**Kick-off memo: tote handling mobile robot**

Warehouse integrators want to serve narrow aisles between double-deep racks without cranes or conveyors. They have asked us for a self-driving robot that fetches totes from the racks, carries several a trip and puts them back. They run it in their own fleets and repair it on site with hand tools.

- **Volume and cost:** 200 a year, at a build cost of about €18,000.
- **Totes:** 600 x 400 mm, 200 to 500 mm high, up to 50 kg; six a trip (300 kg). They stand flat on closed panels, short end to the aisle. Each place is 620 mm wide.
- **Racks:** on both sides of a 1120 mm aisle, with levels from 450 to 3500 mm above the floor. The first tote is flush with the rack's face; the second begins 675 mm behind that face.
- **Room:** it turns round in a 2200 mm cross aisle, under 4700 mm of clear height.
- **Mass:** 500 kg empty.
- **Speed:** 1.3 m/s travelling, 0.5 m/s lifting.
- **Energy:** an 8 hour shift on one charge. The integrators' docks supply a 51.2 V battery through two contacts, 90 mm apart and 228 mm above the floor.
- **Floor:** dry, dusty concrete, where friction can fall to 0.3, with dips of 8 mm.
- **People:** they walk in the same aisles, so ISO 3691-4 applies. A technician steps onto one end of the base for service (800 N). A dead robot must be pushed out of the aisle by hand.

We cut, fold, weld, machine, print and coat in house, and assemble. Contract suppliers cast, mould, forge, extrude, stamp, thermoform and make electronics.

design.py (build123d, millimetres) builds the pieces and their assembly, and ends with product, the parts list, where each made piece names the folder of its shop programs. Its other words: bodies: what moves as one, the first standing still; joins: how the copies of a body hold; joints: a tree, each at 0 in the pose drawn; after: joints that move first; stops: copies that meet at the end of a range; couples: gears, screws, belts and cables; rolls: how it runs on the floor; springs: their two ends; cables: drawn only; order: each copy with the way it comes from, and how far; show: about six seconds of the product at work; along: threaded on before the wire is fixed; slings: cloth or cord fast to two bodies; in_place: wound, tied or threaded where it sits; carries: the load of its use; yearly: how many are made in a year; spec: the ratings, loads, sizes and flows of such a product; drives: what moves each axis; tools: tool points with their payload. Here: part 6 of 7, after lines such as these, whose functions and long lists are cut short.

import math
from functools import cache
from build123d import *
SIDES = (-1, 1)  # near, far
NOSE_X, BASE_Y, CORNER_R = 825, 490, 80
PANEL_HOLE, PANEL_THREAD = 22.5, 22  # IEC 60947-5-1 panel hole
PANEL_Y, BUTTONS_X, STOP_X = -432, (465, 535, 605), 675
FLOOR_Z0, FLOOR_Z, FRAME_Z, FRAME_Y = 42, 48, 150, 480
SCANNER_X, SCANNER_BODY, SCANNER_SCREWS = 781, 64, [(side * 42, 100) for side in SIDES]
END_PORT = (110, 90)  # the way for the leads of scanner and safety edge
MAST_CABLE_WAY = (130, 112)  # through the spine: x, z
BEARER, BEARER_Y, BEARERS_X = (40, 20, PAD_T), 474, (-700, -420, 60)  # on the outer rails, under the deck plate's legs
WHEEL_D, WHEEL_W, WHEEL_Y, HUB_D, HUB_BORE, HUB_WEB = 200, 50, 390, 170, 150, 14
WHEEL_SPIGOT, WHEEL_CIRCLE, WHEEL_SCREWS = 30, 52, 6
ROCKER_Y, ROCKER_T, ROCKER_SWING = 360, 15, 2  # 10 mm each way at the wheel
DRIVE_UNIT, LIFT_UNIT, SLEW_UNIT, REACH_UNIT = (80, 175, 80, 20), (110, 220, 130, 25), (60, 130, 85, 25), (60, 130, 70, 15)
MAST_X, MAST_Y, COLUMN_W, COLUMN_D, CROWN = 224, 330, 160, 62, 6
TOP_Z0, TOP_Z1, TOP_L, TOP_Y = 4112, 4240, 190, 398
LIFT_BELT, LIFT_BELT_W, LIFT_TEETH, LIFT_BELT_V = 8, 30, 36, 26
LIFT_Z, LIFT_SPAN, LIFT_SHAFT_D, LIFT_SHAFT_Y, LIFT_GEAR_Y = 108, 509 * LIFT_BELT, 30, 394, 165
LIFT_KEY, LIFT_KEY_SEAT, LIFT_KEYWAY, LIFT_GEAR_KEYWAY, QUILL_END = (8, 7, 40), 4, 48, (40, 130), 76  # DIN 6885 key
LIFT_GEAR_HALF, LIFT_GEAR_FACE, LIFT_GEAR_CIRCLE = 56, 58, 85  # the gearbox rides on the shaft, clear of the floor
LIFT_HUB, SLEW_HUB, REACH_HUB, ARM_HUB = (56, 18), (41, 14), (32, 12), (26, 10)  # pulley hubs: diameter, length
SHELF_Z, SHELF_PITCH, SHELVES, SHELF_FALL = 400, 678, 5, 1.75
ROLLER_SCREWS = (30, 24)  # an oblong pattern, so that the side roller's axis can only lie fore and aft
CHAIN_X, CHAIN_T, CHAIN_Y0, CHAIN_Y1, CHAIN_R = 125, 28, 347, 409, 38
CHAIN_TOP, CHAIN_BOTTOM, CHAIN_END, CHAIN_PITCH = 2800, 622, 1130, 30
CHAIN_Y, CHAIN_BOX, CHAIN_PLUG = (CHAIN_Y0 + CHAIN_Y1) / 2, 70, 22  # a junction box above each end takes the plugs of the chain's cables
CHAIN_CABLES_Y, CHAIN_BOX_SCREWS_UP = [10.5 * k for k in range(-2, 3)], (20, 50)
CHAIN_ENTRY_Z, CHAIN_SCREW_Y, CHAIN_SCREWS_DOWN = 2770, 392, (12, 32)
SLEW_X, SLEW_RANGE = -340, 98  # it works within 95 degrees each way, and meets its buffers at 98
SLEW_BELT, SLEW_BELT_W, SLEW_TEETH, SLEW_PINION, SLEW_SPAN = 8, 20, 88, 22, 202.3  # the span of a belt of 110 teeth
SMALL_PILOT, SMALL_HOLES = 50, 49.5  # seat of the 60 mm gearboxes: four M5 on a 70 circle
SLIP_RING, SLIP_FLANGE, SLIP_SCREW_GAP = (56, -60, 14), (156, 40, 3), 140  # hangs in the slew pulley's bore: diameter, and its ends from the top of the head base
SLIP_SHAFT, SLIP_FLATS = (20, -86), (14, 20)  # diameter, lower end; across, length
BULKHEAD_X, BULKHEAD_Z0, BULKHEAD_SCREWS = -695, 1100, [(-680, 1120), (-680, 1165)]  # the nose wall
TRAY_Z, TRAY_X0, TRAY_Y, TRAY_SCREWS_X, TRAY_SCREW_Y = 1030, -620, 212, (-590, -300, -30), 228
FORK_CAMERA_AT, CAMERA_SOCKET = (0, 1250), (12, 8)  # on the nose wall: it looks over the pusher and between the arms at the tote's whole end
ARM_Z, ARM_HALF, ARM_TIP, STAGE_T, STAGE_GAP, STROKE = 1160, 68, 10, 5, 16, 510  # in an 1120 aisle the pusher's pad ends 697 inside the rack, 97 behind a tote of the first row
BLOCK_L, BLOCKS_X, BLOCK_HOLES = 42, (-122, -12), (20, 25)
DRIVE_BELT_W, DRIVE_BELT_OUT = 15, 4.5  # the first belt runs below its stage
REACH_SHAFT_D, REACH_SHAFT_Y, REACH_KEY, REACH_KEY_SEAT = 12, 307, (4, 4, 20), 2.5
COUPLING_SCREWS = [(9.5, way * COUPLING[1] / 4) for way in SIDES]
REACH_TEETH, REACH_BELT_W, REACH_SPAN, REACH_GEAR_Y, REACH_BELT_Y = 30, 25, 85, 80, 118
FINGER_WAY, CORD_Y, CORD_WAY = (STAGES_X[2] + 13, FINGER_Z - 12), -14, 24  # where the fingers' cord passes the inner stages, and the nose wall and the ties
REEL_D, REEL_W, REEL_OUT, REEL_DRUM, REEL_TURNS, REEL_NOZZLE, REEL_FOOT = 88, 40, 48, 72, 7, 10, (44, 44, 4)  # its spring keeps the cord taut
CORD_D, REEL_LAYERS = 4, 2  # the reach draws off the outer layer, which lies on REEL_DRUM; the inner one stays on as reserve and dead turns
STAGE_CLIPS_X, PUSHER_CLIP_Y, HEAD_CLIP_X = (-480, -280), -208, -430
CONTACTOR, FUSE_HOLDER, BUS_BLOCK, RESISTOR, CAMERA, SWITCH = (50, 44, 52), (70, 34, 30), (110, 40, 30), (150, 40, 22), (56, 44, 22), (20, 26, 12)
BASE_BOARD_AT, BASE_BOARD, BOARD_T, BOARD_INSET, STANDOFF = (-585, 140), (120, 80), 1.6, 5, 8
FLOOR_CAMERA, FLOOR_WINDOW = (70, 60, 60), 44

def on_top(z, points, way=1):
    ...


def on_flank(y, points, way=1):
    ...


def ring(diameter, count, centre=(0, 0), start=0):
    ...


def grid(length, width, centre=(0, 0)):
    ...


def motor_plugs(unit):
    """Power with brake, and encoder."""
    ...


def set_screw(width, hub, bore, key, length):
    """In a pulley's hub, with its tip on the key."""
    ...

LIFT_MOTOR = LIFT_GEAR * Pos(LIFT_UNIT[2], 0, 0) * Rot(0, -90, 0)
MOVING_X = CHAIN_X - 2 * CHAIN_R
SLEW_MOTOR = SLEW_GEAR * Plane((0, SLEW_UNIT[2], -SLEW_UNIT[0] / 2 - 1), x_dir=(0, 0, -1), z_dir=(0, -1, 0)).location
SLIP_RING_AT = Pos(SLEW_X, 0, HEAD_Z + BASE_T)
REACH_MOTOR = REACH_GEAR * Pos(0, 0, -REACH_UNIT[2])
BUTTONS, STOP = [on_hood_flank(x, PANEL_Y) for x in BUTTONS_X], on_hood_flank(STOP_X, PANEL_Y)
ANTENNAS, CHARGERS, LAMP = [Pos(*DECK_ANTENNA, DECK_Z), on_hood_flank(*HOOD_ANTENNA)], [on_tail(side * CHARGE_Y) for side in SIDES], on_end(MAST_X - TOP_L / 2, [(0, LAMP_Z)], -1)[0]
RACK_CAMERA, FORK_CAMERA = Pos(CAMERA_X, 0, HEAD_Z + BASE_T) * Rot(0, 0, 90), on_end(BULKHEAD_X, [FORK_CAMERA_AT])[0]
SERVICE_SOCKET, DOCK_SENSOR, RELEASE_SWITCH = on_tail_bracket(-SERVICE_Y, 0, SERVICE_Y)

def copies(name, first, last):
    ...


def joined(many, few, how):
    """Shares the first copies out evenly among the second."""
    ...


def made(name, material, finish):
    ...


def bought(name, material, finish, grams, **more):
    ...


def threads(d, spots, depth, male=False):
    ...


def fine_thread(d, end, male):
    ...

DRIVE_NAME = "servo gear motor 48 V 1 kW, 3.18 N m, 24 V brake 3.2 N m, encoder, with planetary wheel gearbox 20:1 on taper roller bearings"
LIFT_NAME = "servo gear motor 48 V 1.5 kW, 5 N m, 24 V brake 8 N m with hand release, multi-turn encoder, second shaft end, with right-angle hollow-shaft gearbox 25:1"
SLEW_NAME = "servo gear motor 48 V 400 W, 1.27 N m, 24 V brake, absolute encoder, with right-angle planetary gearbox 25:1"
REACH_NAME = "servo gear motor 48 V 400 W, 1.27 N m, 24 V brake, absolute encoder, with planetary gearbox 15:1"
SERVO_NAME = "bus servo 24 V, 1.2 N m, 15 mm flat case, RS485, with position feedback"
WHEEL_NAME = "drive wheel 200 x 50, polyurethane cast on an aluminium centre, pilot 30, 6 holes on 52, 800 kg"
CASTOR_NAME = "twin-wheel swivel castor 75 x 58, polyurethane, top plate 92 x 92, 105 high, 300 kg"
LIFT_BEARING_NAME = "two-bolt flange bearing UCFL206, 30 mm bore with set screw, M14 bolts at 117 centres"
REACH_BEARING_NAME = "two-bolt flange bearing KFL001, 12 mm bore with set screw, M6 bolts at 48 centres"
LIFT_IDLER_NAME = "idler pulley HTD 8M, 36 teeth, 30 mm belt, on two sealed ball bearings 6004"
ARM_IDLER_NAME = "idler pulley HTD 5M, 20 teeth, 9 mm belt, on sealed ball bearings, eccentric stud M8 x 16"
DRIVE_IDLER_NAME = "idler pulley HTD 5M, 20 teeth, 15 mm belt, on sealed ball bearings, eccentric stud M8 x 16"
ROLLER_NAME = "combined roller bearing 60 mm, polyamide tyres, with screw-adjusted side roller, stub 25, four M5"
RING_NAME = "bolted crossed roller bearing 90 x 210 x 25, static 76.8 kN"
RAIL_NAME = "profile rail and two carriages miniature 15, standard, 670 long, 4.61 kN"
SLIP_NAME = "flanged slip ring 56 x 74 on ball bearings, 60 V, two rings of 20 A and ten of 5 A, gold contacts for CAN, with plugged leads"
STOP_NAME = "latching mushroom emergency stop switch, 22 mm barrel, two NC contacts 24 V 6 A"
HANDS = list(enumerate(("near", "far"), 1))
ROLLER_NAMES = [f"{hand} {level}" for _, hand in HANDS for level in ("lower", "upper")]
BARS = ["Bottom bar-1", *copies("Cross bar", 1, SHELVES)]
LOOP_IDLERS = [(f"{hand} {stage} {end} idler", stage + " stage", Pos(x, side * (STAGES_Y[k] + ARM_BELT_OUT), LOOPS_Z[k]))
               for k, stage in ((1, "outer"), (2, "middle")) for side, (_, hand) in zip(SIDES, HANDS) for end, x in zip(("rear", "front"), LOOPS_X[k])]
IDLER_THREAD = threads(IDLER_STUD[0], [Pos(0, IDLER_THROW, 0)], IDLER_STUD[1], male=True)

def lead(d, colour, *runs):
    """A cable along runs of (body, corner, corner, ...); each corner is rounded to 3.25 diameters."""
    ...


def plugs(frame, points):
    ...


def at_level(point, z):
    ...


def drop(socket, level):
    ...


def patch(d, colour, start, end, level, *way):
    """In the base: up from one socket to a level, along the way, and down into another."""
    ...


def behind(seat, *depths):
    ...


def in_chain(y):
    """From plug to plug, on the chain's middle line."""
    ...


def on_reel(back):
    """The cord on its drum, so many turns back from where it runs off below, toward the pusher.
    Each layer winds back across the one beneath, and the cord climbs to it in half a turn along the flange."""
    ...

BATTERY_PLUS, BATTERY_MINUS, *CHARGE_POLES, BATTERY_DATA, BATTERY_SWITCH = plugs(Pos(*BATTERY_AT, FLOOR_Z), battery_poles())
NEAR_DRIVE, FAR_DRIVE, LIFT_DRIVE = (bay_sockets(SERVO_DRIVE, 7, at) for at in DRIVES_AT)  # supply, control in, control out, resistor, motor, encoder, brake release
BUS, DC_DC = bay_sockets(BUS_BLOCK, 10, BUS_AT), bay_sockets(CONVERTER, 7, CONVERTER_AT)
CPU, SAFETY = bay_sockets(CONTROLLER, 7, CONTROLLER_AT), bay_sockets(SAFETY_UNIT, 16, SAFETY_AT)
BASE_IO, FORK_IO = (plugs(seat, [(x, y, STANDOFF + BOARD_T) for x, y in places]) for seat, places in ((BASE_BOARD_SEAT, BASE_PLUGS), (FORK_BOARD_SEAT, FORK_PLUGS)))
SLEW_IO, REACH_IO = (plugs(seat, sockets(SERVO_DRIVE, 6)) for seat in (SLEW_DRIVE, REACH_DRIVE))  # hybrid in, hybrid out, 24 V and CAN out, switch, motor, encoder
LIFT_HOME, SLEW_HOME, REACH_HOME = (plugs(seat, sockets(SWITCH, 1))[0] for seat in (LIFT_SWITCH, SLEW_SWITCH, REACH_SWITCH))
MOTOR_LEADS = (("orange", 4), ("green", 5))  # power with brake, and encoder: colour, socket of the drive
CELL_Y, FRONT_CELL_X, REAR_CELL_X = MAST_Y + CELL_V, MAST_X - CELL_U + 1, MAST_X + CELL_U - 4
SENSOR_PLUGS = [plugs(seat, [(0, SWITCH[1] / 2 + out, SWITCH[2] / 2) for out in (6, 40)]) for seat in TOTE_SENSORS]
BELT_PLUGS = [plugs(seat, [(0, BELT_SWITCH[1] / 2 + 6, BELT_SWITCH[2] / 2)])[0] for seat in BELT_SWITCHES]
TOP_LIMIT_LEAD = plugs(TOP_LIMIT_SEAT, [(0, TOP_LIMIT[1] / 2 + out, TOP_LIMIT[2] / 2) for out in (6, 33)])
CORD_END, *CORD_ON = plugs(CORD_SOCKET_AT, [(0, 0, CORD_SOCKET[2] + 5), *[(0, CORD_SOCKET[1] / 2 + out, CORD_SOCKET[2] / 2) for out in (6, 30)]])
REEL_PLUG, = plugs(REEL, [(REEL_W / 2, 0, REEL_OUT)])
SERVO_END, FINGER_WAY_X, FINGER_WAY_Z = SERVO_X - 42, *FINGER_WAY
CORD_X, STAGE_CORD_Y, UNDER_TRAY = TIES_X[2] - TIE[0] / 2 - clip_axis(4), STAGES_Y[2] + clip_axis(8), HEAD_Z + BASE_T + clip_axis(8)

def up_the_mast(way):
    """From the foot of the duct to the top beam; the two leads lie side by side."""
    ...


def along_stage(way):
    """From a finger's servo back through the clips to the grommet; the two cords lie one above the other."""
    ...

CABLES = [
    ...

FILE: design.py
    *[lead(d, colour, ("chassis", plug, at_level(plug, 220), (420, y, 220), (270, y, 220), (175, y, 178), (-70, y - 20, 172), *drop(LIFT_DRIVE[k], 172)))
      for d, (colour, k), plug, y in zip((13, 6), MOTOR_LEADS, plugs(LIFT_MOTOR, motor_plugs(LIFT_UNIT)), (165, 140))],
    # stop circuit, sensors and panel
    lead(5, "yellow", ("chassis", *behind(STOP, 46, 80), (STOP_X, -229, 174), (-290, -229, 174), *drop(SAFETY[4], 174))),
    *[lead(4, "grey", ("chassis", *behind(seat, 29, 72), (x, y, z), (-300, y, z), (-500, 60, z), *drop(plug, z)))
      for seat, x, y, z, plug in zip(BUTTONS[1:], BUTTONS_X[1:], (-229, -235), (180, 174), BASE_IO[2:4])],
    lead(4, "grey", ("chassis", *behind(BUTTONS[0], 29, 72), (BUTTONS_X[0], -250, 195), (280, -250, 195), (280, BATTERY_SWITCH.Y, 195), (280, BATTERY_SWITCH.Y, BATTERY_SWITCH.Z), BATTERY_SWITCH)),
    lead(5, "yellow", ("chassis", (-SCANNER_X, -SCANNER_BODY / 2, 82), (-SCANNER_X, -END_PORT[0], 82), (-690, -END_PORT[0], 82), (-690, -END_PORT[0], 150), *drop(SAFETY[0], 150))),
    lead(4, "yellow", ("chassis", (-NOSE_X, -END_PORT[0], END_PORT[1]), (-705, -END_PORT[0], END_PORT[1]), (-705, -END_PORT[0], 164), *drop(SAFETY[1], 164))),
    lead(5, "yellow", ("chassis", (SCANNER_X, SCANNER_BODY / 2, 82), (SCANNER_X, END_PORT[0], 82), (690, END_PORT[0], 82), (690, END_PORT[0], 180), (600, 96, 180), (-470, 96, 180), *drop(SAFETY[2], 180))),
    lead(4, "yellow", ("chassis", (NOSE_X, *END_PORT), (705, *END_PORT), (705, END_PORT[0], 192), (600, 88, 192), (300, 88, 180), (-470, 88, 180), *drop(SAFETY[3], 180))),
    lead(4, "yellow", ("chassis", *behind(DOCK_SENSOR, 28, 48), (770, 104, 200), (600, 104, 200), (300, 104, 180), (-470, 104, 180), *drop(SAFETY[12], 180))),
    patch(5, "green", Vector(0, 0, FLOOR_Z + FLOOR_CAMERA[2] + 6), CPU[5], 148, (-130, -125), (-440, -125)),
    lead(4, "violet", ("chassis", BATTERY_DATA, BATTERY_DATA - (60, 0, 0), (120, -205, 180), (-440, -205, 180), *drop(CPU[4], 180))),
    lead(3, "black", ("chassis", *behind(ANTENNAS[0], 16, 40), (-670, 320, 156), (-670, -100, 156), *drop(CPU[1], 156))),
    lead(3, "black", ("chassis", *behind(ANTENNAS[1], 16, 60), (690, -300, 180), (640, -240, 180), (-500, -240, 180), *drop(CPU[2], 180))),
    lead(3, "grey", ("chassis", LIFT_HOME, at_level(LIFT_HOME, 207), (MAST_X, 228, 207), (165, 228, 181), (-480, 228, 181), *drop(BASE_IO[4], 181))),
    # mast: the leads of the lamp and the lift's switches run up the duct and the far column's rear cell, and the hybrid cable straight up its front cell
    lead(4, "grey", ("chassis", *drop(BASE_IO[5], 180)[::-1], (-480, 221, 180), (290, 221, 180), *up_the_mast(-1), (172, 295, TOP_Z0 + 60), (172, 260, 4215), (176, 60, 4215), *behind(LAMP, 47, 30))),
    lead(4, "yellow", ("chassis", *drop(SAFETY[15], 180)[::-1], (-460, 215, 180), (290, 215, 180), *up_the_mast(1), (BELT_PLUGS[1].X + 3, 295, 4195), *drop(BELT_PLUGS[1] + (3, 0, 0), 4195))),
    lead(4, "yellow", ("chassis", *drop(BELT_PLUGS[1] - (3, 0, 0), 4222)[::-1], *drop(BELT_PLUGS[0] - (3, 0, 0), 4222))),
    lead(3, "yellow", ("chassis", *TOP_LIMIT_LEAD, at_level(TOP_LIMIT_LEAD[1], 4180), (TOP_LIMIT_LEAD[1].X, -300, 4180), (BELT_PLUGS[0].X + 3, -300, 4195), *drop(BELT_PLUGS[0] + (3, 0, 0), 4195))),
    lead(8, "orange", ("chassis", *drop(BUS[0], 174)[::-1], (-340, 236, 174), (MAST_CABLE_WAY[0], 236, 174), *[(MAST_CABLE_WAY[0], y, MAST_CABLE_WAY[1]) for y in (236, 325)],
                       (FRONT_CELL_X, CELL_Y, MAST_CABLE_WAY[1]), (FRONT_CELL_X, CELL_Y, CHAIN_ENTRY_Z - 9), (CHAIN_X + CHAIN_T / 2 + 3, CELL_Y, CHAIN_ENTRY_Z + 4))),
    *[{"d": d, "finish": "black rubber", "through": in_chain(CHAIN_Y + y)} for d, y in zip((4.5, 4.5, 5, 5, 5), CHAIN_CABLES_Y)],
    # carriage and head
    lead(8, "orange", ("carriage", (MOVING_X, CHAIN_Y0, CHAIN_END + 60), (MOVING_X, 320, CHAIN_END + 60), (MOVING_X, 320, 900), (MOVING_X, 200, 900), (SLEW_IO[0].X, 110, 858), *drop(SLEW_IO[0], 858))),
    *[lead(6, colour, ("carriage", plug, (x, plug.Y, plug.Z), (x, 50, 868), (x, SLEW_IO[k].Y, 868), *drop(SLEW_IO[k], 868))) for (colour, k), plug, x in zip(MOTOR_LEADS, plugs(SLEW_MOTOR, motor_plugs(SLEW_UNIT)), (-40, -60))],
    lead(3, "grey", ("carriage", SLEW_HOME, at_level(SLEW_HOME, 966), (-535, SLEW_HOME.Y, 966), (-535, SLEW_HOME.Y, 905), (-420, -110, 905), (-70, -110, 905), (-30, SLEW_IO[3].Y, 877), *drop(SLEW_IO[3], 877))),
    lead(8, "orange", ("carriage", *drop(SLEW_IO[1], 858)[::-1], (-250, -70, 858), (SLEW_X, 0, 858), *behind(SLIP_RING_AT, -SLIP_SHAFT[1]))),
    lead(8, "orange", ("head", (SLEW_X - SLIP_RING[0] / 2 - 12, 0, UNDER_TRAY), (HEAD_CLIP_X - 40, 0, UNDER_TRAY), (-620, -150, TRAY_Z - 15), (-763, REACH_IO[0].Y, TRAY_Z - 15), REACH_IO[0] - (28, 0, 0), REACH_IO[0])),
    *[lead(6, colour, ("head", plug, plug + (0, 0, 22), REACH_IO[k] - (out, 0, 34), REACH_IO[k] - (out, 0, 0), REACH_IO[k])) for (colour, k), plug, out in zip(MOTOR_LEADS, plugs(REACH_MOTOR, motor_plugs(REACH_UNIT)), (22, 32))],
    lead(5, "violet", ("head", REACH_IO[2], REACH_IO[2] - (42, 0, 0), REACH_IO[2] - (42, 0, 60), FORK_IO[0] - (70, 0, 38), FORK_IO[0] - (70, 0, 0), FORK_IO[0])),
    lead(5, "green", ("head", *plugs(RACK_CAMERA, [(0, y, CAMERA[2] / 2) for y in (CAMERA[1] / 2 + 6, 70)]), (-130, 70, 1011), (-300, 90, 1011), (-700, 40, 1011), (-788, 40, 1011), FORK_IO[3] - (81, 0, 0), FORK_IO[3])),
    lead(5, "green", ("head", *behind(FORK_CAMERA, CAMERA_SOCKET[1], 50), at_level(FORK_IO[4] - (38, 0, 0), FORK_CAMERA_AT[1]), FORK_IO[4] - (38, 0, 0), FORK_IO[4])),
    lead(3, "grey", ("head", REACH_HOME, at_level(REACH_HOME, 1032), (-725, 215, 1032), FORK_IO[2] + (-28, 40, 0), FORK_IO[2] - (28, 0, 0), FORK_IO[2])),
    *[lead(3, "grey", ("head", *start, *way, (-690, y, 1006), (x, y, 1006), (x, y, 1105), (x, plug.Y, plug.Z), plug))
      for start, way, x, y, plug in zip(SENSOR_PLUGS, ([], [(-200, 170, 1006), (-330, 170, 1006)]), (-785, -794), (58, 66), FORK_IO[5:])],
    # fingers: the reel's cord runs taut through the eyes of both ties to the pusher
    lead(4, "black", ("head", FORK_IO[1], (REEL_PLUG.X, FORK_IO[1].Y, FORK_IO[1].Z), REEL_PLUG + (0, 25, 0), REEL_PLUG)),
    {"d": CORD_D, "finish": "black rubber", "through": [*[on_reel(quarter / 4) for quarter in range(4 * REEL_LAYERS * REEL_TURNS, -1, -1)],
                                                        ["head", [BULKHEAD_X, CORD_Y, ARM_Z], [1, 0, 0]], ["inner stage", list(CORD_END), [1, 0, 0]]]},
    lead(4, "black", ("inner stage", *CORD_ON, (CORD_X, -150, ARM_Z + 25), (CORD_X, PUSHER_CLIP_Y, ARM_Z + 25), (CORD_X, PUSHER_CLIP_Y, FINGER_WAY_Z + 20), (FINGER_WAY_X, PUSHER_CLIP_Y, FINGER_WAY_Z - 2),
                      *[(x, -y, z) for x, y, z in along_stage(-1)[::-1]])),
    lead(4, "black", ("inner stage", *[(x, side * y, z) for side in SIDES for x, y, z in along_stage(1)[::-side]])),
]


product = {
    "name": "Tote handling mobile robot",
    "yearly": 200,
    # Screws without a lock nut, and all set screws, go in with medium-strength thread locker, which has no join here
    "pieces": {
        "Floor plate": made("Floor plate", "mild steel S235", "#5b5d5f paint"),
        "Spine": made("Spine", "mild steel S235", "#5b5d5f paint"),
        "Outer rail": made("Outer rail", "mild steel S235", "#5b5d5f paint"),
        "Bulkhead": made("Bulkhead", "mild steel S235", "#5b5d5f paint"),
        "Cross web": made("Cross web", "mild steel S235", "#5b5d5f paint"),
        "Pedestal web": made("Pedestal web", "mild steel S235", "#5b5d5f paint"),
        "Mast pad": made("Mast pad", "mild steel S235", "#5b5d5f paint"),
        "Front castor pad": made("Castor pad", "mild steel S235", "#5b5d5f paint"),
        "Rear castor pad": made("Castor pad", "mild steel S235", "#5b5d5f paint"),
        "Spring bridge": made("Spring bridge", "mild steel S235", "#5b5d5f paint"),
        "Torque pin": made("Torque pin", "mild steel S235", "#5b5d5f paint"),
        "Spine grommet": bought("open grommet, 10 bore, for a 14 hole in 10 mm plate", "rubber EPDM", "black rubber", 1.5),
        "End bar": made("End bar", "mild steel S235", "#5b5d5f paint"),
        "Deck post": made("Deck post", "mild steel S235", "#5b5d5f paint"),
        "Hood post": made("Hood post", "mild steel S235", "#5b5d5f paint"),
        "Deck bearer": made("Deck bearer", "mild steel S235", "#5b5d5f paint"),
        "Tail bracket": made("Tail bracket", "mild steel S235", "#5b5d5f paint"),
        "Deck plate": made("Deck plate", "aluminium 5052-H32", "aluminium"),
        "Deck": made("Deck", "ABS", "#7c7d80 plastic"),
        "Hood": made("Hood", "ABS", "#7c7d80 plastic"),
        "Near skirt": made("Near skirt", "mild steel S235", "#ff7a1a paint"),
        "Far skirt": made("Far skirt", "mild steel S235", "#ff7a1a paint"),
        "Apron": made("Apron", "mild steel S235", "#7c7d80 paint"),
        "Ledge": made("Ledge", "mild steel S235", "#7c7d80 paint"),
        "Front edge": bought("safety edge 28 x 21, 1300 long, 8k2 end resistor, self-adhesive", "rubber EPDM", "#2b2b2d rubber", 620),
        "Rear edge": bought("safety edge 28 x 21, 1190 long, 8k2 end resistor, self-adhesive", "rubber EPDM", "#2b2b2d rubber", 570),
        "Cover sleeve": bought("compression limiter 6.4 x 8 x 3", "steel", "zinc steel", 0.4),
        "Cover washer": bought("large washer ISO 7093 M6", "steel", "zinc steel", 2.8),
        "Deck screw": {"bought": "ISO7380 M6x16"},
        "Hood screw": {"bought": "ISO7380 M6x12"},
        "Skirt screw": {"bought": "ISO7380 M5x8"},
        "Apron screw": {"bought": "ISO7380 M5x10"},
        "Rocker": made("Rocker", "mild steel S235", "#5b5d5f paint"),
        "Rocker boss": made("Rocker boss", "mild steel S235", "#5b5d5f paint"),
        "Spring seat": made("Spring seat", "mild steel S235", "#5b5d5f paint"),
        "Spring spigot": made("Spring spigot", "mild steel S235", "#5b5d5f paint"),
        "Wheel spring": made("Wheel spring", "spring steel", "blackened steel"),
        "Rocker bush": bought("flanged composite bush 20 x 23 x 21.5, flange 30", "mild steel strip with sintered bronze and PTFE lining", "tin-plated steel", 20),
        "Rocker pin": made("Rocker pin", "steel C45", "blackened steel"),
        "Pin shim": bought("shim ring DIN 988 20 x 28 x 1", "steel", "bright steel", 2.4),
        "Pin circlip": bought("shaft circlip DIN 471 20 x 1.2, groove 19 x 1.3", "spring steel", "blackened steel", 1.3, flexible=True),
        "Drive motor": bought(DRIVE_NAME, "aluminium", "black paint", 2700),
        "Drive rotor": bought(DRIVE_NAME, "steel", "bright steel", 1000),
        "Wheel gearbox": bought(DRIVE_NAME, "steel", "blackened steel", 2800),
        "Wheel flange": bought(DRIVE_NAME, "steel", "bright steel", 1400, threads=threads(8, on_top(WHEEL_Y - ROCKER_Y + ROCKER_T / 2, ring(WHEEL_CIRCLE, WHEEL_SCREWS)), 14)),
        "Wheel gearbox screw": {"bought": "ISO4762 M6x20"},
        "Wheel hub": bought(WHEEL_NAME, "aluminium", "aluminium", 1300),
        "Tyre": bought(WHEEL_NAME, "rubber", "black rubber", 520),
        "Wheel screw": {"bought": "ISO4762 M8x25"},
        "Castor plate": bought(CASTOR_NAME, "zinc steel", "zinc steel", 560),
        "Castor fork": bought(CASTOR_NAME, "zinc steel", "zinc steel", 700),
        "Castor wheels": bought(CASTOR_NAME, "rubber", "black rubber", 620),
        "Castor screw": {"bought": "ISO4762 M8x16"},
        "Lift motor": bought(LIFT_NAME, "aluminium", "black paint", 5600),
        "Lift rotor": bought(LIFT_NAME, "steel", "bright steel", 2100),
        "Lift gearbox": bought(LIFT_NAME, "aluminium", "dark grey paint", 7400, threads=threads(8, on_top(-LIFT_GEAR_FACE, ring(LIFT_GEAR_CIRCLE, 4, start=45), -1), 18)),
        "Lift quill": bought(LIFT_NAME, "steel", "bright steel", 1300, threads=threads(8, on_flank(25, [(0, QUILL_END - 10)]), 6)),
        "Lift gearbox screw": {"bought": "ISO4762 M8x25"},
        "Torque arm": made("Torque arm", "mild steel S235", "zinc steel"),
        "Torque bush": bought("flanged torque arm bush for a 20 pin and a 32 eye, 13 long, 90 Shore A", "rubber", "black rubber", 9),
        "Lift shaft": made("Lift shaft", "steel C45", "blackened steel"),
        "Lift bearing": bought(LIFT_BEARING_NAME, "cast iron", "green paint", 790),
        "Lift bearing race": bought(LIFT_BEARING_NAME, "bearing steel 100Cr6", "bright steel", 140, threads=threads(6, on_flank(21, [(0, 35.2)]), 6)),
        "Lift race screw": {"bought": "ISO4026 M6x6"},
        "Lift bearing screw": {"bought": "ISO4762 M14x45"},
        "Lift bearing nut": {"bought": "ISO7040 M14"},
        "Lift pulley": bought("timing pulley HTD 8M, 36 teeth, 30 mm belt, bore 30, keyway", "steel C45", "blackened steel", 1650, threads=threads(8, set_screw(LIFT_BELT_W, LIFT_HUB, LIFT_SHAFT_D, 3, 10), 10)),
        "Lift key": bought("parallel key DIN 6885 A 8 x 7 x 40", "steel C45", "bright steel", 17),
        "Lift pulley screw": {"bought": "ISO4026 M8x10"},
        "Lift belt": bought("timing belt HTD 8M, 30 wide, open, 8432 long, polyurethane with steel cords", "rubber", "black rubber", 1700, flexible=True),
        "Lift idler": bought(LIFT_IDLER_NAME, "aluminium", "aluminium", 480),
        "Lift idler core": bought(LIFT_IDLER_NAME, "bearing steel 100Cr6", "bright steel", 190),
        "Idler axle": made("Idler axle", "steel C45", "blackened steel"),
        "Tension screw": {"bought": "ISO4762 M6x60"},
        "Near column": made("Near column", "aluminium 6063-T6", "#7f8183 paint"),
        "Far column": made("Far column", "aluminium 6063-T6", "#7f8183 paint"),
        "Column foot": made("Column foot", "mild steel S235", "zinc steel"),
        "Column screw": {"bought": "ISO4762 M10x40"},
        "Foot screw": {"bought": "ISO4762 M12x30"},
        "Foot dowel": {"bought": "ISO2338 10x24"},
        "Foot shim": bought("slotted machinery shim 40 x 40 x 1, slot 13", "stainless steel 304", "stainless steel", 10),
        "Lift buffer": bought("rubber stop buffer 30 x 50, stud M8 x 10", "rubber", "black rubber", 55, threads=threads(8, [Location()], 10, male=True)),
        "Column cap": made("Column cap", "mild steel S235", "#5b5d5f paint"),
        "Cheek": made("Cheek", "mild steel S235", "#5b5d5f paint"),
        "Tie tube": made("Tie tube", "mild steel S235", "#5b5d5f paint"),
        "Cap plate screw": {"bought": "ISO4762 M10x35"},
        "Switch bracket": made("Switch bracket", "mild steel S235", "zinc steel"),
        "Belt switch": bought("safety position switch with roller plunger, 4 mm travel, 10 N, two contacts 24 V 2 A", "PBT-GF30", "yellow plastic", 35),
        "Belt switch screw": {"bought": "ISO4762 M4x6"},
        "Switch bracket screw": {"bought": "ISO7380 M4x10"},
        "Top limit": bought("flat inductive limit sensor 24 V, 5 mm, PNP, normally closed", "PBT-GF30", "yellow plastic", 15),
        "Top limit screw": {"bought": "ISO7380 M4x10"},
        "Top cover": made("Top cover", "aluminium 5052-H32", "#7c7d80 paint"),
        "Soffit": made("Soffit", "aluminium 5052-H32", "#7c7d80 paint"),
        "Top cover screw": {"bought": "ISO7380 M4x6"},
        "Soffit screw": {"bought": "ISO7380 M4x6"},
        "Soffit nut": {"bought": "CLINCH M4"},
        "Top front screw": {"bought": "ISO7380 M4x8"},
        "Duct": made("Duct", "aluminium 6063-T6", "#8e8f92 paint"),
        "Duct screw": {"bought": "ISO7380 M4x8"},
        "Chain guide": made("Chain guide", "galvanised steel DX51D", "zinc steel"),
        "Chain guide screw": {"bought": "ISO7380 M4x6"},
        "Cable chain": bought("energy chain 20 x 54 inside, bend radius 38, 2610 long, with end brackets", "PA6-GF30", "#262626 plastic", 2100),
        "Chain nut": {"bought": "CLINCH M4"},
        "Chain screw": {"bought": "ISO4762 M4x12"},
        "Chain box": bought("junction box 62 x 70 x 31 with five keyed plugs, 63 V 16 A, and cable entries in back and side", "PA6-GF30", "#262626 plastic", 140),
        "Chain box screw": {"bought": "ISO4762 M4x30"},
        "Bottom bar": made("Bottom bar", "mild steel S235", "#5b5d5f paint"),
        "Cross bar": made("Cross bar", "mild steel S235", "#5b5d5f paint"),
        "Fascia": made("Fascia", "aluminium 5052-H32", "#5b5d5f paint"),
        "Fascia screw": {"bought": "ISO7380 M4x8"},
        "Bar plate": made("Bar plate", "mild steel S235", "#5b5d5f paint"),
        "Bar rib": made("Bar rib", "mild steel S235", "#5b5d5f paint"),
        "Bar shim": made("Bar shim", "stainless steel 304", "stainless steel"),
        "Shelf arm": made("Shelf arm", "mild steel S235", "#9a9692 paint"),
        "Ridge bar": made("Ridge bar", "mild steel S235", "#9a9692 paint"),
        "Shelf tray": made("Shelf tray", "stainless steel 304", "#aaa49f stainless steel"),
        "Bar screw": {"bought": "ISO7380 M8x12"},
        "Shelf screw": {"bought": "ISO7380 M4x6"},
        "Carriage plate": made("Carriage plate", "mild steel S235", "#7c7d80 paint"),
        "Carriage beam": made("Carriage beam", "mild steel S235", "#7c7d80 paint"),
        "Belt anchor": made("Belt anchor", "mild steel S235", "zinc steel"),
        "Platform side": made("Platform side", "mild steel S235", "#a5a7a9 paint"),
        "Platform front": made("Platform front", "mild steel S235", "#7c7d80 paint"),
        "Platform cowl": made("Platform cowl", "mild steel S235", "#7c7d80 paint"),
        "Platform plate": made("Platform plate", "mild steel S235", "#7c7d80 paint"),
        "Slew guard": made("Slew guard", "mild steel S235", "#7c7d80 paint"),
        "Stop post": made("Stop post", "mild steel S235", "#7c7d80 paint"),
        "Slew buffer": bought("rubber stop buffer 20 x 30, stud M6 x 8", "rubber", "black rubber", 17, threads=threads(6, [Location()], 8, male=True)),
        "Jack screw": {"bought": "ISO4762 M6x25"},
        "Jack nut": {"bought": "ISO4032 M6"},
        "Belt grip": made("Belt grip", "aluminium 6061-T6", "aluminium"),
        "Grip screw": {"bought": "ISO4762 M4x16"},
        "Belt anchor washer": bought("thick washer DIN 7349 M6", "steel", "zinc steel", 4.6),
        "Belt anchor screw": {"bought": "ISO4762 M6x25"},
        "Roller stub": bought(ROLLER_NAME, "bearing steel 100Cr6", "bright steel", 430, threads=threads(5, on_top(0, grid(*ROLLER_SCREWS), -1), 14)),
        "Guide roller": bought(ROLLER_NAME, "PA6", "#d9d4c5 plastic", 120),
        "Side roller": bought(ROLLER_NAME, "PA6", "#d9d4c5 plastic", 12),
        "Roller cap": made("Roller cap", "aluminium 6061-T6", "aluminium"),
        "Roller screw": {"bought": "ISO10642 M5x30"},
        "Chain arm": made("Chain arm", "mild steel S235", "#5b5d5f paint"),
        "Chain arm screw": {"bought": "ISO7380 M5x10"},
        "Slew outer ring": bought(RING_NAME, "bearing steel", "ground steel", 2900),
        "Slew inner ring": bought(RING_NAME, "bearing steel", "ground steel", 1900),
        "Outer ring screw": {"bought": "ISO4762 M8x25"},
        "Slew pulley": made("Slew pulley", "aluminium 6061-T6", "aluminium"),
        "Inner ring screw": {"bought": "ISO4762 M8x55"},
        "Slew motor": bought(SLEW_NAME, "aluminium", "black paint", 1300),
        "Slew rotor": bought(SLEW_NAME, "steel", "bright steel", 400),
        "Slew gearbox": bought(SLEW_NAME, "steel", "blackened steel", 1700, threads=threads(5, on_top(0, grid(SMALL_HOLES, SMALL_HOLES)), 12)),
        "Slew gear shaft": bought(SLEW_NAME, "steel", "bright steel", 450),
        "Slew gearbox washer": bought("thick washer DIN 7349 M5", "steel", "zinc steel", 2.4),
        "Slew gearbox screw": {"bought": "ISO4762 M5x20"},
        "Slew pinion": bought("timing pulley HTD 8M, 22 teeth, 20 mm belt, bore 20, keyway", "steel C45", "blackened steel", 470, threads=threads(6, set_screw(SLEW_BELT_W, SLEW_HUB, 20, 2.4, 8), 8)),
        "Slew pinion screw": {"bought": "ISO4026 M6x8"},
        "Slew belt": bought("timing belt HTD 8M, 20 wide, endless, 880 long, 110 teeth", "rubber", "black rubber", 100, flexible=True),
        "Slip ring": bought(SLIP_NAME, "aluminium", "black paint", 290),
        "Slip ring shaft": bought(SLIP_NAME, "steel", "bright steel", 140),
        "Slip ring fork": made("Slip ring fork", "mild steel S235", "zinc steel"),
        "Slip ring screw": {"bought": "ISO4762 M4x12"},
        "Head base": made("Head base", "aluminium 6061-T6", "aluminium"),
        "Slew lug": made("Slew lug", "mild steel S235", "zinc steel"),
        "Lug screw": {"bought": "ISO4762 M8x25"},
        "Wall dowel": {"bought": "ISO2338 5x14"},
        "Head wall": made("Head wall", "aluminium 6061-T6", "#77787a anodised aluminium"),
        "Nose wall": made("Nose wall", "mild steel S235", "#5b5d5f paint"),
        "Wall screw": {"bought": "ISO4762 M5x16"},
        "Nose wall nut": {"bought": "CLINCH M4"},
        "Fork board nut": {"bought": "CLINCH M3"},
        "Nose wall screw": {"bought": "ISO7380 M4x10"},
        "Band": made("Band", "aluminium 5052-H32", "#ff7a1a paint"),
        "Near side cover": made("Near side cover", "aluminium 5052-H32", "#8e8f92 paint"),
        "Far side cover": made("Far side cover", "aluminium 5052-H32", "#8e8f92 paint"),
        "Nose cap": made("Nose cap", "aluminium 5052-H32", "#8e8f92 paint"),
        "Fork tray": made("Fork tray", "stainless steel 304", "#aaa49f stainless steel"),
        "Band screw": {"bought": "ISO7380 M4x10"},
        "Side cover screw": {"bought": "ISO7380 M4x8"},
        "Nose cap screw": {"bought": "ISO7380 M4x8"},
        "Near belt guard": made("Near belt guard", "aluminium 5052-H32", "aluminium"),
        "Far belt guard": made("Far belt guard", "aluminium 5052-H32", "aluminium"),
        "Shaft guard": made("Shaft guard", "aluminium 5052-H32", "aluminium"),
        "Shaft guard screw": {"bought": "ISO7380 M4x8"},
        "Near belt lid": made("Near belt lid", "aluminium 5052-H32", "aluminium"),
        "Far belt lid": made("Far belt lid", "aluminium 5052-H32", "aluminium"),
        "Belt lid nut": {"bought": "CLINCH M4"},
        "Belt lid screw": {"bought": "ISO7380 M4x8"},

        "Tray screw": {"bought": "ISO7380 M4x12"},
        "Motor bracket": made("Motor bracket", "mild steel S235", "zinc steel"),
        "Motor bracket washer": bought("thick washer DIN 7349 M6", "steel", "zinc steel", 4.6),
        "Motor bracket screw": {"bought": "ISO4762 M6x20"},
        "Reach motor": bought(REACH_NAME, "aluminium", "black paint", 1300),
        "Reach rotor": bought(REACH_NAME, "steel", "bright steel", 400),
        "Reach gearbox": bought(REACH_NAME, "steel", "blackened steel", 900, threads=threads(5, on_top(0, grid(SMALL_HOLES, SMALL_HOLES)), 12)),
        "Reach gear shaft": bought(REACH_NAME, "steel", "bright steel", 330),
        "Reach gearbox screw": {"bought": "ISO4762 M5x16"},
        "Reach pinion": bought("timing pulley HTD 5M, 30 teeth, 25 mm belt, bore 14, keyway", "aluminium", "aluminium", 135, threads=threads(5, set_screw(REACH_BELT_W, REACH_HUB, 14, 2, 7), 7)),
        "Reach pulley": bought("timing pulley HTD 5M, 30 teeth, 25 mm belt, bore 12, keyway", "aluminium", "aluminium", 140, threads=threads(4, set_screw(REACH_BELT_W, REACH_HUB, REACH_SHAFT_D, 1.5, 8.5), 8)),
        "Arm pulley": bought("timing pulley HTD 5M, 20 teeth, 15 mm belt, bore 12, keyway", "steel C45", "blackened steel", 125, threads=threads(4, set_screw(DRIVE_BELT_W, ARM_HUB, REACH_SHAFT_D, 1.5, 5.5), 5)),
        "Reach pinion screw": {"bought": "ISO4026 M5x6"},
        "Reach pulley screw": {"bought": "ISO4026 M4x5"},
        "Reach belt": bought("timing belt HTD 5M, 25 wide, endless, 320 long, 64 teeth, steel cords", "rubber", "black rubber", 35, flexible=True),
        "Near reach shaft": made("Near reach shaft", "steel C45", "blackened steel"),
        "Far reach shaft": made("Far reach shaft", "steel C45", "blackened steel"),
        "Coupling": bought("rigid slit clamp coupling, bore 12, 29 x 45, 22 N m", "steel", "blackened steel", 175, threads=threads(4, on_flank(-0.6, COUPLING_SCREWS), 8)),
        "Coupling screw": {"bought": "ISO4762 M4x12"},
        "Shaft bracket": made("Shaft bracket", "mild steel S235", "zinc steel"),
        "Shaft bracket screw": {"bought": "ISO4762 M6x16"},
        "Reach key": bought("parallel key DIN 6885 A 4 x 4 x 20", "steel C45", "bright steel", 2.4),
        "Reach bearing": bought(REACH_BEARING_NAME, "zinc", "zinc steel", 50),
        "Reach bearing race": bought(REACH_BEARING_NAME, "bearing steel 100Cr6", "bright steel", 22, threads=threads(4, on_flank(10, [(0, 13.8)]), 4)),
        "Reach race screw": {"bought": "ISO4026 M4x4"},
        "Reach bearing screw": {"bought": "ISO4762 M6x12"},
        "Outer stage": made("Outer stage", "aluminium 6061-T6", "#8a8782 anodised aluminium"),
        "Middle stage": made("Middle stage", "aluminium 6061-T6", "#8a8782 anodised aluminium"),
        "Inner stage": made("Inner stage", "aluminium 6061-T6", "#8a8782 anodised aluminium"),
        "Outer tie": made("Outer tie", "aluminium 6061-T6", "#8a8782 anodised aluminium"),
        "Middle tie": made("Middle tie", "aluminium 6061-T6", "#8a8782 anodised aluminium"),
        "Pusher": made("Pusher", "aluminium 6061-T6", "#8a8782 anodised aluminium"),
        "Pusher pad": made("Pusher pad", "PA6", "black plastic"),
        "Pusher pad screw": {"bought": "ISO4762 M4x20"},
        "Tie screw": {"bought": "ISO7380 M4x16"},
        "Rail": bought(RAIL_NAME, "bearing steel", "ground steel", 710),
        "Rail block": bought(RAIL_NAME, "bearing steel", "ground steel", 59, threads=threads(3, on_top(STAGE_GAP, grid(*BLOCK_HOLES)), 4.5)),
        "Rail screw": {"bought": "ISO4762 M3x10"},
        "Wall block screw": {"bought": "ISO4762 M3x10"},
        "Block screw": {"bought": "ISO4762 M3x8"},
        "Stage stop": bought("aluminium spacer, bore 4.3, 8 x 10", "aluminium", "aluminium", 1),
        "Stop screw": {"bought": "ISO7380 M4x14"},
        "Drive idler": bought(DRIVE_IDLER_NAME, "aluminium", "aluminium", 34),
        "Drive idler core": bought(DRIVE_IDLER_NAME, "bearing steel 100Cr6", "bright steel", 34, threads=IDLER_THREAD),
        "Arm idler": bought(ARM_IDLER_NAME, "aluminium", "aluminium", 20),
        "Arm idler core": bought(ARM_IDLER_NAME, "bearing steel 100Cr6", "bright steel", 28, threads=IDLER_THREAD),
        "Idler nut": {"bought": "ISO7040 M8"},
        "Arm belt": bought("timing belt HTD 5M, 15 wide, open, 1400 long, polyurethane with steel cords", "rubber", "black rubber", 97, flexible=True),
        "Doubling belt": bought("timing belt HTD 5M, 9 wide, open, 1420 long, polyurethane with steel cords", "rubber", "black rubber", 58, flexible=True),
        "Short doubling belt": bought("timing belt HTD 5M, 9 wide, open, 1380 long, polyurethane with steel cords", "rubber", "black rubber", 56, flexible=True),
        "Drive clamp": made("Drive clamp", "aluminium 6061-T6", "aluminium"),
        "Drive clamp screw": {"bought": "ISO4762 M5x12"},
        "Belt keeper": made("Belt keeper", "stainless steel 304", "stainless steel"),
        "Keeper screw": {"bought": "ISO7380 M3x6"},
        "Long clamp": made("Long clamp", "aluminium 6061-T6", "aluminium"),
        "Belt clamp": made("Belt clamp", "aluminium 6061-T6", "aluminium"),
        "Clamp spacer": made("Clamp spacer", "aluminium 6061-T6", "aluminium"),
        "Clamp screw": {"bought": "ISO7380 M4x16"},
        "Anchor screw": {"bought": "ISO4762 M4x40"},
        "Finger block": made("Finger block", "aluminium 6061-T6", "aluminium"),
        "Finger block screw": {"bought": "ISO7380 M5x16"},
        "Finger bush": bought("wrapped plain bush 10 x 12 x 10", "mild steel strip with sintered bronze and PTFE lining", "tin-plated steel", 2.5),
        "Finger shaft": made("Finger shaft", "alloy steel 42CrMo4", "blackened steel"),
        "Finger": made("Finger", "aluminium 6061-T6", "#8a8782 anodised aluminium"),
        "Finger shim": bought("shim ring DIN 988 10 x 16 x 1", "steel", "bright steel", 1),
        "Finger pin": bought("spring pin ISO 8752 3 x 24", "spring steel", "blackened steel", 0.8),
        "Finger servo": bought(SERVO_NAME, "aluminium", "black paint", 48),
        "Servo shaft": bought(SERVO_NAME, "steel", "bright steel", 5),
        "Finger set screw": {"bought": "ISO4026 M4x4"},
        "Stage grommet": bought("open grommet, 10 bore, for a 14 hole in 5 mm plate", "rubber EPDM", "black rubber", 1),
        "Cord reel": bought("spring cable reel 88 x 40 with four-way slip ring, 24 V 3 A, 3.1 m of 4 mm cord in two layers, 2.2 m usable, 15 N pull", "PA6-GF30", "black plastic", 360),
        "Cord socket": bought("right-angle M8 coupling, four poles, keyed, with cord grip and screw-on foot", "PA6", "black plastic", 12),
        "Cord socket screw": {"bought": "ISO4762 M4x12"},
        "Cable clip": bought("P-clip for 8 mm cable, 10 wide", "PA6", "black plastic", 0.8),
        "Cord clip": bought("P-clip for 4 mm cable, 10 wide", "PA6", "black plastic", 0.5),
        "Clip screw": {"bought": "ISO7380 M4x6"},
        "Servo screw": {"bought": "ISO4762 M3x16"},
        "Electrics plate": made("Electrics plate", "aluminium 6061-T6", "aluminium"),
        "Plate screw": {"bought": "ISO4762 M5x12"},
        "Battery": bought("lithium iron phosphate battery pack 51.2 V 54 Ah, 60 A, with protection board, thermistors, remote on-off input and RS485", "steel", "black paint", 40000),
        "Battery screw": {"bought": "ISO4762 M6x12"},
        "Servo drive": bought("servo drive 48 V, 40 A, 100 A peak, CANopen, safe torque off, 24 V brake output with a diode-coupled release terminal", "aluminium", "#303236 paint", 600),
        "Fork drive": bought("servo drive 48 V, 12 A, 35 A peak, CANopen, safe torque off, 24 V brake output", "aluminium", "#303236 paint", 450),
        "Controller": bought("robot controller 24 V 18 W, with inertial sensor, CAN, Ethernet switch and dual-band Wi-Fi", "aluminium", "aluminium", 1100),
        "Safety controller": bought("safety controller 24 V 5 W, two channels, PL d, with timed outputs and two relay contacts 24 V 6 A", "PC", "yellow plastic", 380),
        "Converter": bought("DC converter 48 V to 24 V, 360 W, isolated, five fused outputs", "aluminium", "aluminium", 620),
        "Contactor": bought("DC contactor 100 A 80 V, 24 V coil with diode, mirror contact", "PA6-GF30", "black plastic", 220),
        "Precharge unit": bought("precharge unit 80 V: force-guided relay with 24 V coil, resistor 22 ohm 50 W and thermal fuse", "aluminium", "aluminium", 150),
        "Charge fuse": bought("fuse holder with cover, 63 A main and 20 A branch fuse, 80 V DC", "PA6-GF30", "black plastic", 130),
        "Main fuse": bought("fuse holder with cover, 63 A main and 10 A branch fuse, 80 V DC", "PA6-GF30", "black plastic", 130),
        "Release supply": bought("DC backup supply 24 V 3 A, fused, with its own 0.8 Ah nickel metal hydride pack and charger", "PC", "grey plastic", 380),
        "Bus block": bought("two-pole distribution block 125 A, covered, with three 40 A and one 15 A branch fuse, and signal terminals", "PA6", "grey plastic", 240),
        "Braking resistor": bought("braking resistor 3 ohm 200 W, aluminium case, with thermal cut-out", "aluminium", "aluminium", 330),
        "Case screw": {"bought": "ISO4762 M4x8"},
        "Scanner": bought("safety laser scanner 24 V 4 W, 270 degrees, 3 m protective field, Ethernet and two safe outputs", "PC", "black plastic", 330),
        "Scanner screw": {"bought": "ISO4762 M5x10"},
        "Floor camera": bought("floor code camera 24 V 4 W, with ring light, Ethernet", "aluminium", "black paint", 280),
        "Fork camera": bought("tote code and offset camera 24 V 3 W, CAN", "aluminium", "black paint", 90),
        "Rack camera": bought("rack code camera 24 V 3 W, CAN", "aluminium", "black paint", 90),
        "Home switch": bought("photoelectric switch 24 V, 100 mm, PNP", "PBT-GF30", "blue plastic", 18),
        "Tote sensor": bought("photoelectric switch 24 V, 50 mm, background suppression, PNP", "PBT-GF30", "blue plastic", 18),
        "Sensor screw": {"bought": "ISO4762 M4x8"},
        "Head unit screw": {"bought": "ISO4762 M4x8"},
        "Base board": made("Base board", "FR4", "green plastic"),
        "Fork board": made("Fork board", "FR4", "green plastic"),
        "Standoff": bought("hexagon standoff M3 x 8, male and female", "brass", "brass", 1.5, threads=threads(3, [Location()], 4, male=True) + threads(3, [Pos(0, 0, STANDOFF)], 6)),
        "Board screw": {"bought": "ISO4762 M3x6"},
        "Button plate": made("Button plate", "stainless steel 304", "#c9cacc stainless steel"),
        "Power button": bought("panel push button 22 mm, latching, 60 V 1 A", "stainless steel 304", "black plastic", 36, threads=fine_thread(PANEL_THREAD, -16, True)),
        "Push button": bought("panel push button 22 mm, momentary, 24 V 5 A", "stainless steel 304", "black plastic", 36, threads=fine_thread(PANEL_THREAD, -16, True)),
        "Stop button": bought(STOP_NAME, "PA6", "red plastic", 28, threads=fine_thread(PANEL_THREAD, -13, True)),
        "Stop contacts": bought(STOP_NAME, "PA6", "grey plastic", 28),
        "Stop legend": bought("emergency stop legend plate 60 mm", "PC", "yellow plastic", 3),
        "Antenna": bought("puck antenna 2.4 and 5 GHz, 48 mm, panel mount", "ASA", "black plastic", 45, threads=fine_thread(PANEL_THREAD, -16, True)),
        "Charge contact": bought("charging contact 40 mm, 60 A, stud M22 x 1.5", "brass", "brass", 120, threads=fine_thread(PANEL_THREAD, -28, True)),
        "Contact bush": bought("insulating shoulder bush 22.5 x 26, flange 40 x 6", "PA6-GF30 V0", "black plastic", 8),
        "Contact washer": bought("insulating washer 22.5 x 40 x 2", "phenolic laminate", "brown plastic", 2.4),
        "Contact nut": bought("brass lock nut M22 x 1.5", "brass", "brass", 11, threads=fine_thread(PANEL_THREAD, 5, False)),
        "Service socket": bought("panel socket 22 mm for a hand charger, two poles, keyed, 60 V 20 A, with cap", "PA6", "black plastic", 30, threads=fine_thread(PANEL_THREAD, -16, True)),
        "Release switch": bought("panel push button 22 mm, latching, two NO contacts and one NC, 24 V 3 A", "stainless steel 304", "blue plastic", 40, threads=fine_thread(PANEL_THREAD, -16, True)),
        "Dock sensor": bought("infrared dock link 24 V, 22 mm barrel, two PNP outputs", "PC", "black plastic", 30, threads=fine_thread(PANEL_THREAD, -16, True)),
        "Lamp": bought("dome signal lamp 56 mm, LED 24 V 2 W, green", "PC", "#19f01e plastic", 60, threads=fine_thread(PANEL_THREAD, -16, True)),
        "Panel nut": bought("panel nut M22 x 1.5", "PA6", "grey plastic", 3, threads=fine_thread(PANEL_THREAD, 5, False)),
    },
    "bodies": {
        "chassis": ["Floor plate-1"],
        "near rocker": ["Rocker-1", "Rocker boss-1", "Spring seat-1", "Spring spigot-1", *copies("Rocker bush", 1, 2), "Drive motor-1", "Wheel gearbox-1", *copies("Wheel gearbox screw", 1, 8)],
        "far rocker": ["Rocker-2", "Rocker boss-2", "Spring seat-2", "Spring spigot-2", *copies("Rocker bush", 3, 4), "Drive motor-2", "Wheel gearbox-2", *copies("Wheel gearbox screw", 9, 16)],
        "near drive rotor": ["Drive rotor-1"],
        "far drive rotor": ["Drive rotor-2"],
        "near wheel": ["Wheel flange-1", "Wheel hub-1", "Tyre-1", *copies("Wheel screw", 1, 6)],
        "far wheel": ["Wheel flange-2", "Wheel hub-2", "Tyre-2", *copies("Wheel screw", 7, 12)],
        "near front swivel": ["Castor fork-1"],
        "far front swivel": ["Castor fork-2"],
        "near rear swivel": ["Castor fork-3"],
        "far rear swivel": ["Castor fork-4"],
        "near front castor": ["Castor wheels-1"],
        "far front castor": ["Castor wheels-2"],
        "near rear castor": ["Castor wheels-3"],
        "far rear castor": ["Castor wheels-4"],
        "lift rotor": ["Lift rotor-1"],
        "lift shaft": ["Lift quill-1", "Lift shaft-1", *copies("Lift bearing race", 1, 2), *copies("Lift race screw", 1, 2), *copies("Lift pulley", 1, 2), *copies("Lift key", 1, 3),
            *copies("Lift pulley screw", 1, 3)],
        "near lift idler": ["Lift idler-1"],
        "far lift idler": ["Lift idler-2"],
        "carriage": [*copies("Chain screw", 3, 4), "Chain box-2", *copies("Chain box screw", 3, 4), *copies("Stop post", 1, 3), *copies("Slew buffer", 1, 2), "Jack screw-1", "Jack nut-1",
            *copies("Carriage plate", 1, 2), "Carriage beam-1", *copies("Belt anchor", 1, 2), *copies("Platform side", 1, 2), "Platform front-1", "Platform cowl-1",
            "Platform plate-1", *copies("Slew guard", 1, 2), *copies("Belt grip", 1, 2), *copies("Grip screw", 1, 32), *copies("Belt anchor washer", 1, 10), *copies("Belt anchor screw", 1, 10),
            *copies("Roller stub", 1, 4), *copies("Roller cap", 1, 4), *copies("Roller screw", 1, 16), "Chain arm-1", *copies("Chain arm screw", 1, 2),
            "Slew outer ring-1", *copies("Outer ring screw", 1, 12), "Slew motor-1", "Slew gearbox-1", *copies("Slew gearbox washer", 1, 4), *copies("Slew gearbox screw", 1, 4),
            "Slew belt-1", "Fork drive-1", "Home switch-2", *copies("Sensor screw", 5, 8), "Slip ring shaft-1", "Slip ring fork-1", *copies("Slip ring screw", 3, 4)],
        **{f"{name} roller": [f"Guide roller-{k}"] for k, name in enumerate(ROLLER_NAMES, 1)},
        **{f"{name} side roller": [f"Side roller-{k}"] for k, name in enumerate(ROLLER_NAMES, 1)},
        "head": ["Slew inner ring-1", "Slew pulley-1", *copies("Inner ring screw", 1, 12), "Head base-1", *copies("Head wall", 1, 2), "Nose wall-1", *copies("Wall screw", 1, 10),
            "Slew lug-1", *copies("Lug screw", 1, 2), *copies("Wall dowel", 1, 4), *copies("Motor bracket washer", 1, 2), *copies("Tote sensor", 1, 2),
            *copies("Nose wall nut", 1, 14), *copies("Fork board nut", 1, 4), *copies("Nose wall screw", 1, 4), "Band-1", "Near side cover-1", "Far side cover-1", "Nose cap-1", "Fork tray-1",
            *copies("Band screw", 1, 8), *copies("Side cover screw", 1, 8), *copies("Nose cap screw", 1, 2), "Near belt guard-1", "Far belt guard-1", "Shaft guard-1",
            *copies("Shaft guard screw", 1, 2), "Near belt lid-1", "Far belt lid-1", *copies("Belt lid nut", 1, 6), *copies("Belt lid screw", 1, 6), *copies("Tray screw", 1, 6), "Motor bracket-1", *copies("Motor bracket screw", 1, 2), "Reach motor-1", "Reach gearbox-1",
            *copies("Reach gearbox screw", 1, 4), "Reach belt-1", "Shaft bracket-1", *copies("Shaft bracket screw", 1, 2), *copies("Reach bearing", 1, 3),
            *copies("Reach bearing screw", 1, 6), *copies("Rail block", 1, 4), *copies("Wall block screw", 1, 16), *copies("Drive idler core", 1, 2), *copies("Idler nut", 1, 2),
            *copies("Arm belt", 1, 2), *copies("Belt clamp", 3, 4), *copies("Clamp spacer", 1, 2), *copies("Anchor screw", 1, 4), "Cord reel-1", "Cable clip-5",
            "Clip screw-6", "Fork drive-2", "Fork camera-1", "Rack camera-1", "Home switch-3", *copies("Head unit screw", 1, 14), "Fork board-1", *copies("Standoff", 5, 8), *copies("Board screw", 5, 8),
            "Slip ring-1", *copies("Slip ring screw", 1, 2)],
        "slew rotor": ["Slew rotor-1"],
        "slew pinion": ["Slew gear shaft-1", "Slew pinion-1", "Slew pinion screw-1"],
        "reach rotor": ["Reach rotor-1"],
        "reach pinion": ["Reach gear shaft-1", "Reach pinion-1", "Reach pinion screw-1"],
        "reach shaft": ["Reach pulley-1", *copies("Arm pulley", 1, 2), *copies("Reach pulley screw", 1, 3), "Near reach shaft-1", "Far reach shaft-1", "Coupling-1",
            *copies("Coupling screw", 1, 2), *copies("Reach key", 1, 3), *copies("Reach bearing race", 1, 3), *copies("Reach race screw", 1, 3)],
        "outer stage": [*copies("Outer stage", 1, 2), "Outer tie-1", *copies("Tie screw", 1, 4), *copies("Rail", 1, 2), *copies("Rail block", 5, 8), *copies("Rail screw", 1, 34),
            *copies("Block screw", 1, 16), *copies("Stage stop", 1, 2), *copies("Stop screw", 1, 2), *copies("Arm idler core", 1, 4), *copies("Idler nut", 3, 6),
            *copies("Doubling belt", 1, 2), *copies("Drive clamp", 1, 2), *copies("Drive clamp screw", 1, 8), *copies("Belt clamp", 5, 6), *copies("Clamp spacer", 3, 4),
            *copies("Anchor screw", 5, 8), *copies("Belt keeper", 1, 2), *copies("Keeper screw", 1, 4)],
        "middle stage": [*copies("Middle stage", 1, 2), "Middle tie-1", *copies("Tie screw", 5, 8), *copies("Rail", 3, 4), *copies("Rail block", 9, 12), *copies("Rail screw", 35, 68),
            *copies("Block screw", 17, 32), *copies("Stage stop", 3, 4), *copies("Stop screw", 3, 4), *copies("Arm idler core", 5, 8), *copies("Idler nut", 7, 10),
            *copies("Short doubling belt", 1, 2), *copies("Long clamp", 1, 2), *copies("Clamp screw", 1, 4)],
        "inner stage": [*copies("Inner stage", 1, 2), "Pusher-1", "Pusher pad-1", *copies("Pusher pad screw", 1, 2), *copies("Tie screw", 9, 12), *copies("Rail", 5, 6), *copies("Rail screw", 69, 102), *copies("Stage stop", 5, 6),
            *copies("Stop screw", 5, 6), *copies("Belt clamp", 1, 2), *copies("Clamp screw", 5, 8), *copies("Finger block", 1, 2), *copies("Finger block screw", 1, 4),
            *copies("Finger bush", 1, 4), *copies("Finger servo", 1, 2), *copies("Stage grommet", 1, 2), *copies("Cable clip", 1, 4), "Cord clip-1", *copies("Clip screw", 1, 5),
            *copies("Servo screw", 1, 4), "Cord socket-1", *copies("Cord socket screw", 1, 2)],
        **{f"{hand} arm idler": [f"Drive idler-{k}"] for k, hand in HANDS},
        **{name: [f"Arm idler-{k}"] for k, (name, _, _) in enumerate(LOOP_IDLERS, 1)},
        "near finger": ["Finger shaft-1", "Finger-1", "Finger shim-1", "Finger pin-1", "Servo shaft-1", "Finger set screw-1"],
        "far finger": ["Finger shaft-2", "Finger-2", "Finger shim-2", "Finger pin-2", "Servo shaft-2", "Finger set screw-2"],
    },
    "joins": [
        # MAG fillet welds, stitched on the long seams
        *joined([*copies("Spine", 1, 2), *copies("Outer rail", 1, 2), *copies("Bulkhead", 1, 2), "Cross web-1", *copies("Pedestal web", 1, 4), *copies("End bar", 1, 2), *copies("Deck post", 1, 6), *copies("Hood post", 1, 4)], ["Floor plate-1"], "weld"),
        *[join for plates in (copies("Spine", 1, 2), copies("Outer rail", 1, 2)) for parts in (copies("Pedestal web", 1, 4), copies("Mast pad", 1, 2), copies("Front castor pad", 1, 2), copies("Rear castor pad", 1, 2), copies("Spring bridge", 1, 2))
          for join in joined(parts, plates, "weld")],
        *[[wall, plate, "weld"] for wall in copies("Bulkhead", 1, 2) for plate in [*copies("Spine", 1, 2), *copies("Outer rail", 1, 2)]],
        *joined(copies("Spine", 1, 2), ["Cross web-1"], "weld"),
        *joined(copies("Rocker boss", 1, 2), copies("Rocker", 1, 2), "weld"),
        *joined(copies("Spring seat", 1, 2), copies("Rocker", 1, 2), "weld"),
        *joined(copies("Spring spigot", 1, 4), [*copies("Spring seat", 1, 2), *copies("Spring bridge", 1, 2)], "weld"),
        ["Torque pin-1", "Spine-2", "weld"],
        *joined(copies("Deck bearer", 1, 6), copies("Outer rail", 1, 2) * len(BEARERS_X), "weld"),
        ["Tail bracket-1", "Bulkhead-2", "weld"],
        *joined(copies("Ledge", 1, 2), copies("Apron", 1, 2), "weld"),
        *joined(copies("Cheek", 1, 4), copies("Column cap", 1, 2), "weld"),
        *joined(["Cheek-1", "Cheek-3"], ["Tie tube-1"], "weld"),
        *joined(copies("Bar plate", 1, 12), BARS, "weld"),
        *joined(copies("Bar rib", 1, 4 * SHELVES), BARS[1:], "weld"),
        *[[f"Bar rib-{1 + k}", f"Bar plate-{3 + k // 4 * 2 + k % 2}", "weld"] for k in range(4 * SHELVES)],
        *joined(copies("Shelf arm", 1, 10), BARS[:SHELVES], "weld"),
        *joined(copies("Shelf arm", 1, 10), copies("Ridge bar", 1, SHELVES), "weld"),
        *joined([*copies("Carriage plate", 1, 2), *copies("Platform side", 1, 2), "Platform plate-1"], ["Carriage beam-1"], "weld"),
        *joined([*copies("Platform side", 1, 2), "Platform front-1"], ["Platform plate-1"], "weld"),
        *joined([*copies("Platform side", 1, 2), "Platform cowl-1"], ["Platform front-1"], "weld"),
        *joined([*copies("Slew guard", 1, 2), *copies("Stop post", 1, 3)], ["Platform plate-1"], "weld"),
        *joined(copies("Rocker bush", 1, 4), copies("Rocker boss", 1, 2), "press"),
        *joined(copies("Foot dowel", 1, 4), copies("Mast pad", 1, 2), "press"),
        *joined(copies("Wall dowel", 1, 4), ["Head base-1"], "press"),
        *joined(["Torque arm-1", "Torque pin-1"], ["Torque bush-1"], "press"),
        *joined(copies("Finger bush", 1, 4), copies("Finger block", 1, 2), "press"),
        *joined([*copies("Nose wall nut", 1, 14), *copies("Fork board nut", 1, 4)], ["Nose wall-1"], "press"),
        *joined(copies("Chain nut", 1, 4), ["Chain guide-1"], "press"),
        *joined(copies("Soffit nut", 1, 4), ["Soffit-1"], "press"),
        *joined(copies("Belt lid nut", 1, 6), ["Near belt lid-1", "Far belt lid-1"], "press"),
        *joined(copies("Finger pin", 1, 2), copies("Finger", 1, 2), "press"),
        *joined(copies("Finger pin", 1, 2), copies("Finger shaft", 1, 2), "press"),
        *joined(["Reach key-1"], ["Near reach shaft-1"], "press"),
        *joined(copies("Reach key", 2, 3), ["Far reach shaft-1"], "press"),
        *joined(["Near reach shaft-1", "Far reach shaft-1"], ["Coupling-1"], "clamp"),
        *joined(["Front edge-1", "Rear edge-1"], copies("Apron", 1, 2), "glue"),
    ],
